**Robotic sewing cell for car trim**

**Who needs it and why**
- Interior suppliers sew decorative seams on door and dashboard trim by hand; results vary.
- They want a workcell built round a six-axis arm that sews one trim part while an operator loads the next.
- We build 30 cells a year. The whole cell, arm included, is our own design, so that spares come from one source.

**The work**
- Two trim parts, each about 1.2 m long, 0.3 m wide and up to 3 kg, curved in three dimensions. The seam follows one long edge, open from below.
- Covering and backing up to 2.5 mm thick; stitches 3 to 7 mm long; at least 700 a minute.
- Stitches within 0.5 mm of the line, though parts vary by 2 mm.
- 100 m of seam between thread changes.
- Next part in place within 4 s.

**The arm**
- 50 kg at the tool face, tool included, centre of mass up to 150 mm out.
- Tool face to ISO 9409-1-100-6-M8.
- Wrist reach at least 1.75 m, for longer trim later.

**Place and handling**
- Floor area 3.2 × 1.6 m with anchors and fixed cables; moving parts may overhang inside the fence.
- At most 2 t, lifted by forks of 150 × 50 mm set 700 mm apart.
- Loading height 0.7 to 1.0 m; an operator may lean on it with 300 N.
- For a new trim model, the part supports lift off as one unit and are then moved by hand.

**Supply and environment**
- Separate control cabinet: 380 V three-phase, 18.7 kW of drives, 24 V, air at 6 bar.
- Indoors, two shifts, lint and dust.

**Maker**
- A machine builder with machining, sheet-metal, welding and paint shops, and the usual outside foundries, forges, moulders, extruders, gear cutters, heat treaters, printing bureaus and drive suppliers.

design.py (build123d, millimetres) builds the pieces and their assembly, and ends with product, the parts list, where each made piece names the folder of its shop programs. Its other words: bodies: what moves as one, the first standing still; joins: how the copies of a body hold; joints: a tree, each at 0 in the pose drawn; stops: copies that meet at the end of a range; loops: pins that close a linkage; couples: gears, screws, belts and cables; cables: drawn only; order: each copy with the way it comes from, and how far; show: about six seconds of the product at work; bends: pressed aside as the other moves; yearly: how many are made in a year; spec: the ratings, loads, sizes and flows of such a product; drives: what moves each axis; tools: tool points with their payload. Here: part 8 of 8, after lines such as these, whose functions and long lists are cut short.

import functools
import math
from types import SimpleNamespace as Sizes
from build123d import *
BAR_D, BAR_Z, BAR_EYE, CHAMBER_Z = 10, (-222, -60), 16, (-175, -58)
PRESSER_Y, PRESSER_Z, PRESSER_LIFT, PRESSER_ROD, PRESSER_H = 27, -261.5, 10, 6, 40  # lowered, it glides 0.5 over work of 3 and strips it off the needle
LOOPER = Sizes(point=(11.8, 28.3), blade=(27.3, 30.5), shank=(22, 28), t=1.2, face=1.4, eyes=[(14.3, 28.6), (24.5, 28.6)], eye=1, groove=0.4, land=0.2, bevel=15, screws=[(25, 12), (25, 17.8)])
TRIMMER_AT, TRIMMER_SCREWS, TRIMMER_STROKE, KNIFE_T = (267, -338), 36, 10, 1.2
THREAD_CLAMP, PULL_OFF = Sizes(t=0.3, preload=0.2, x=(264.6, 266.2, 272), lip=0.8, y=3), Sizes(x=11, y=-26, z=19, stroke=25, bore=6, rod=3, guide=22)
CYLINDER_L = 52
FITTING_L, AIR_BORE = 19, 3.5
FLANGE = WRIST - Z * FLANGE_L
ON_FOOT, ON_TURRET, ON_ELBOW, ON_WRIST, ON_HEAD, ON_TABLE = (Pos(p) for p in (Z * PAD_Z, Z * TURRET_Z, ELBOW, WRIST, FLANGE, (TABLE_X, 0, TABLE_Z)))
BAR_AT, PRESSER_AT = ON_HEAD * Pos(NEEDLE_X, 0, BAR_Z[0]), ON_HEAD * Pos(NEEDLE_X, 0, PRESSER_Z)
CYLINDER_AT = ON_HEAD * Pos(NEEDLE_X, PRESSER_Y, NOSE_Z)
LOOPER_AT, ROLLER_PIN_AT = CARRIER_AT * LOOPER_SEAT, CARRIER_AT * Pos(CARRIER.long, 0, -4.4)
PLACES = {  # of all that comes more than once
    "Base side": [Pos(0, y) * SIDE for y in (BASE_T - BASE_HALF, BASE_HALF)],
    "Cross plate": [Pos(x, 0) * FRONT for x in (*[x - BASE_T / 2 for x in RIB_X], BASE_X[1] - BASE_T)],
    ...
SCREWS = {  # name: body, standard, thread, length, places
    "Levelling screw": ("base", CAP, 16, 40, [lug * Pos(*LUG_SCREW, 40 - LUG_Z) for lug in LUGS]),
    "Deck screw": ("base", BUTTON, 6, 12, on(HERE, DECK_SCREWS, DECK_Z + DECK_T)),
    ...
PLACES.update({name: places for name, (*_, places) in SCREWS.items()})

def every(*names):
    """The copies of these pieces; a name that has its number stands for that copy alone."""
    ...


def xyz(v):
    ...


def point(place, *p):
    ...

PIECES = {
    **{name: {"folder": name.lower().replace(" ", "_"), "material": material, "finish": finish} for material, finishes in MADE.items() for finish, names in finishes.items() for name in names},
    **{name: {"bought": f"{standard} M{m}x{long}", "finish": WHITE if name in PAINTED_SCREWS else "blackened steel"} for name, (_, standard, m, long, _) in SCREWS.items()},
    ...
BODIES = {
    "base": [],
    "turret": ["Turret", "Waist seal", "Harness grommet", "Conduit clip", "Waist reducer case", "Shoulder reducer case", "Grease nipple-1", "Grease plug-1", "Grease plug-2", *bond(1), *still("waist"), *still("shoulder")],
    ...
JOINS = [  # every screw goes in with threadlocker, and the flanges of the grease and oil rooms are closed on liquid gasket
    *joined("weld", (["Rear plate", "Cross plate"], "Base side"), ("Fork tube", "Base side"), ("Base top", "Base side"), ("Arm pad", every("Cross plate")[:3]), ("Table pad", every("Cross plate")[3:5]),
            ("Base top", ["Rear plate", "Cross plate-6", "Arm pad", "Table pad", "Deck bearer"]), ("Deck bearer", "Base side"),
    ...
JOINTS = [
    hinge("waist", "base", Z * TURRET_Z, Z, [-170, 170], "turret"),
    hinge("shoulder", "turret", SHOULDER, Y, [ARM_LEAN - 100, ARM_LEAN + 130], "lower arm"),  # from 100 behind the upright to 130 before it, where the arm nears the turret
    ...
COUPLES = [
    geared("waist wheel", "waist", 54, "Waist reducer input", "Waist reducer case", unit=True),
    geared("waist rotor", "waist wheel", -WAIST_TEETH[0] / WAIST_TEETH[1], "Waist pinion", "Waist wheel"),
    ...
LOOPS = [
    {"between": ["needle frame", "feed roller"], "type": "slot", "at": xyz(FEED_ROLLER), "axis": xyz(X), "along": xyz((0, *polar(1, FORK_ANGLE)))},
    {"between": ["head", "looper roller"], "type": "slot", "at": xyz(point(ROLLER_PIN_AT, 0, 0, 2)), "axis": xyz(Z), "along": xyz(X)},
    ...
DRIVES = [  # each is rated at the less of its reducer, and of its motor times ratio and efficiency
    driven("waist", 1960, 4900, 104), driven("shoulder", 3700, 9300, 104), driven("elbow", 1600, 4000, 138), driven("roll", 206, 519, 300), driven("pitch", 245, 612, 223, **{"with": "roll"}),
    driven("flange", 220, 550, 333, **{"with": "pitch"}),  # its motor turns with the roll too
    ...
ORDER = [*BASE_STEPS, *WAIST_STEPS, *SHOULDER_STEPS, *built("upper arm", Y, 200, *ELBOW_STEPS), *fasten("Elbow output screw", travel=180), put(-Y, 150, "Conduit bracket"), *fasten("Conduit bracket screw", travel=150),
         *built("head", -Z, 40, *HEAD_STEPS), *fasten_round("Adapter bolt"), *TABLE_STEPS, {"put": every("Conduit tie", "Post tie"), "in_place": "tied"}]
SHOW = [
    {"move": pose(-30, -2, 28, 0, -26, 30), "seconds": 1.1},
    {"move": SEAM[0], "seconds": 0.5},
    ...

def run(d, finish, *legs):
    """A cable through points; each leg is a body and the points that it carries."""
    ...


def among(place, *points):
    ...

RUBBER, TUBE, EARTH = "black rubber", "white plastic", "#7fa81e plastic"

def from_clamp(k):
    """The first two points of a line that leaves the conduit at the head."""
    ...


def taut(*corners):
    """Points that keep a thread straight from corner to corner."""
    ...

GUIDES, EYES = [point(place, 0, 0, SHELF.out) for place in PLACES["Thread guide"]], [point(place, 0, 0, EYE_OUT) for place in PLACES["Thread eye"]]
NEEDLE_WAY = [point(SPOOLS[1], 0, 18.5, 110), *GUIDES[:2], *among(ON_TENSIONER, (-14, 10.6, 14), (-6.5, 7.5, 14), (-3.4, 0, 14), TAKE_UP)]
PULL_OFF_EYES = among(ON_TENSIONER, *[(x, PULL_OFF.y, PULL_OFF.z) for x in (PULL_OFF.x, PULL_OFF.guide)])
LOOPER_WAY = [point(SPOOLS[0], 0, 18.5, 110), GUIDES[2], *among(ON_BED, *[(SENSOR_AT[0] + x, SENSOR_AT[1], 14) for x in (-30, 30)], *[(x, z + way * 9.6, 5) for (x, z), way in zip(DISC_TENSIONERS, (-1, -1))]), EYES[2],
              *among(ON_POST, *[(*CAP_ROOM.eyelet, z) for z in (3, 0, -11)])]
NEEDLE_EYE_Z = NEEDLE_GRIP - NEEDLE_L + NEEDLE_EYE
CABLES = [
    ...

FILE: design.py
    run(5, RUBBER, ("head", *among(ON_HEAD, (-205, -70, -170), (-208, -65, -222), (-210, -65, -248), (-224, -52, -330), (-226, -50, -410), (-244, -50, -490), (-215, -58, -518), (-108, -56, -516),
                                   (-72, -38, -511), (-48, -37, -511), (-1, -30, -506)))),
    run(6, TUBE, ("head", *from_clamp(2), *among(ON_HEAD, (-188, -14, -12), (-176, -55, -20), (-160, -84, -55), (-150, -74, -106)))),
    run(4, TUBE, ("head", *among(ON_HEAD, (-110, -70, -115), (-60, -66, -68), (48, -65, -63), (72, -65, -63), (170, -60, -84), (262, -72, -108), (281, -58, -112), (281, -52, -112), (281, -36, -112), (281, 0, -112),
                                 (274, 24, -120)), *among(CYLINDER_AT, (0, 0, CYLINDER_L + 12), (0, 0, CYLINDER_L)))),
    run(4, RUBBER, ("head", *among(ON_HEAD, (-110, -76, -115), (-60, -70, -73), (48, -65, -69), (72, -65, -69), (130, -58, -120), (170, -56, -166), (193, -56, -175)))),
    run(4, TUBE, ("head", *among(ON_HEAD, (-195, -64, -170), (-206, -59, -222), (-208, -59, -248), (-226, -58, -330), (-232, -58, -495), (-190, -62, -522), (-108, -58, -522), (-72, -38, -517), (-48, -37, -517),
                                 (40, -34, -524), (108, -37, -517), (132, -37, -517), (185, -32, -523), (250, -30, -518), (267, -30, -485), (267, -23, -420), (267, -22, -366)))),
    run(0.5, RUBBER, ("head", *taut(*NEEDLE_WAY)), ("pull-off", PULL_OFF_EYES[0]), ("head", PULL_OFF_EYES[1], PULL_OFF_EYES[1] + Vector(3, 0, -2), EYES[0]), ("needle frame", EYES[1]),
        ("needle bar", *among(BAR_AT, *[(0, y, BAR_EYE) for y in (-8, -5, 5)], (0, 6.5, 13), (0, 6, -2), (0, 2, NEEDLE_EYE_Z + 3), (0, 1, NEEDLE_EYE_Z), (0, -4, NEEDLE_EYE_Z)))),
    run(0.5, RUBBER, ("head", *taut(*LOOPER_WAY)), ("looper", *among(LOOPER_AT, *[(*LOOPER.eyes[1], z) for z in (2.5, 0.1)], *[(*LOOPER.eyes[0], z) for z in (0.1, 2.5)]))),
]

product = {
    "name": "Robotic 3D sewing cell",
    "yearly": 30,
    "pieces": PIECES,
    "bodies": {body: every(*names, *[name for name, screw in SCREWS.items() if screw[0] == body]) for body, names in BODIES.items()},
    "joins": JOINS,
    "joints": JOINTS,
    "stops": [*[{"joint": "presser", "at": end, "between": ["Presser rod-1", "Presser cylinder-1"]} for end in (-PRESSER_LIFT, 0)],
              *[{"joint": "trimmer", "at": end, "between": ["Thread cutter knife-1", "Thread cutter-1"]} for end in (-TRIMMER_STROKE, 0)],
              *[{"joint": "pull-off", "at": end, "between": ["Thread pull-off-1", "Needle tensioner-1"]} for end in (-PULL_OFF.stroke, 0)]],
    "bends": [["Thread clamp-1", "Thread cutter knife-1"]],
    "loops": LOOPS,
    "couples": COUPLES,
    "drives": DRIVES,
    "tools": [{"on": "Tool flange-1", "at": xyz(FLANGE), "payload_kg": 50}],  # the arm's rating, of which the head takes half
    "cables": CABLES,
    "order": ORDER,
    "show": SHOW,
    "spec": {"grams": 1500000,
             "volts": 380, "watts": 18700, "mates": [["Tool flange-1", "PCD 100"]],
             "flows": [{"of": "air", "bar": 0.6, "in": xyz(point(PLACES["Suction cup"][0], 0, 0, 12)), "out": xyz(point(PLACES["Vacuum fitting"][0], 0, 0, FITTING_L - 2)), "bore": 3}]},  # under ambient
}
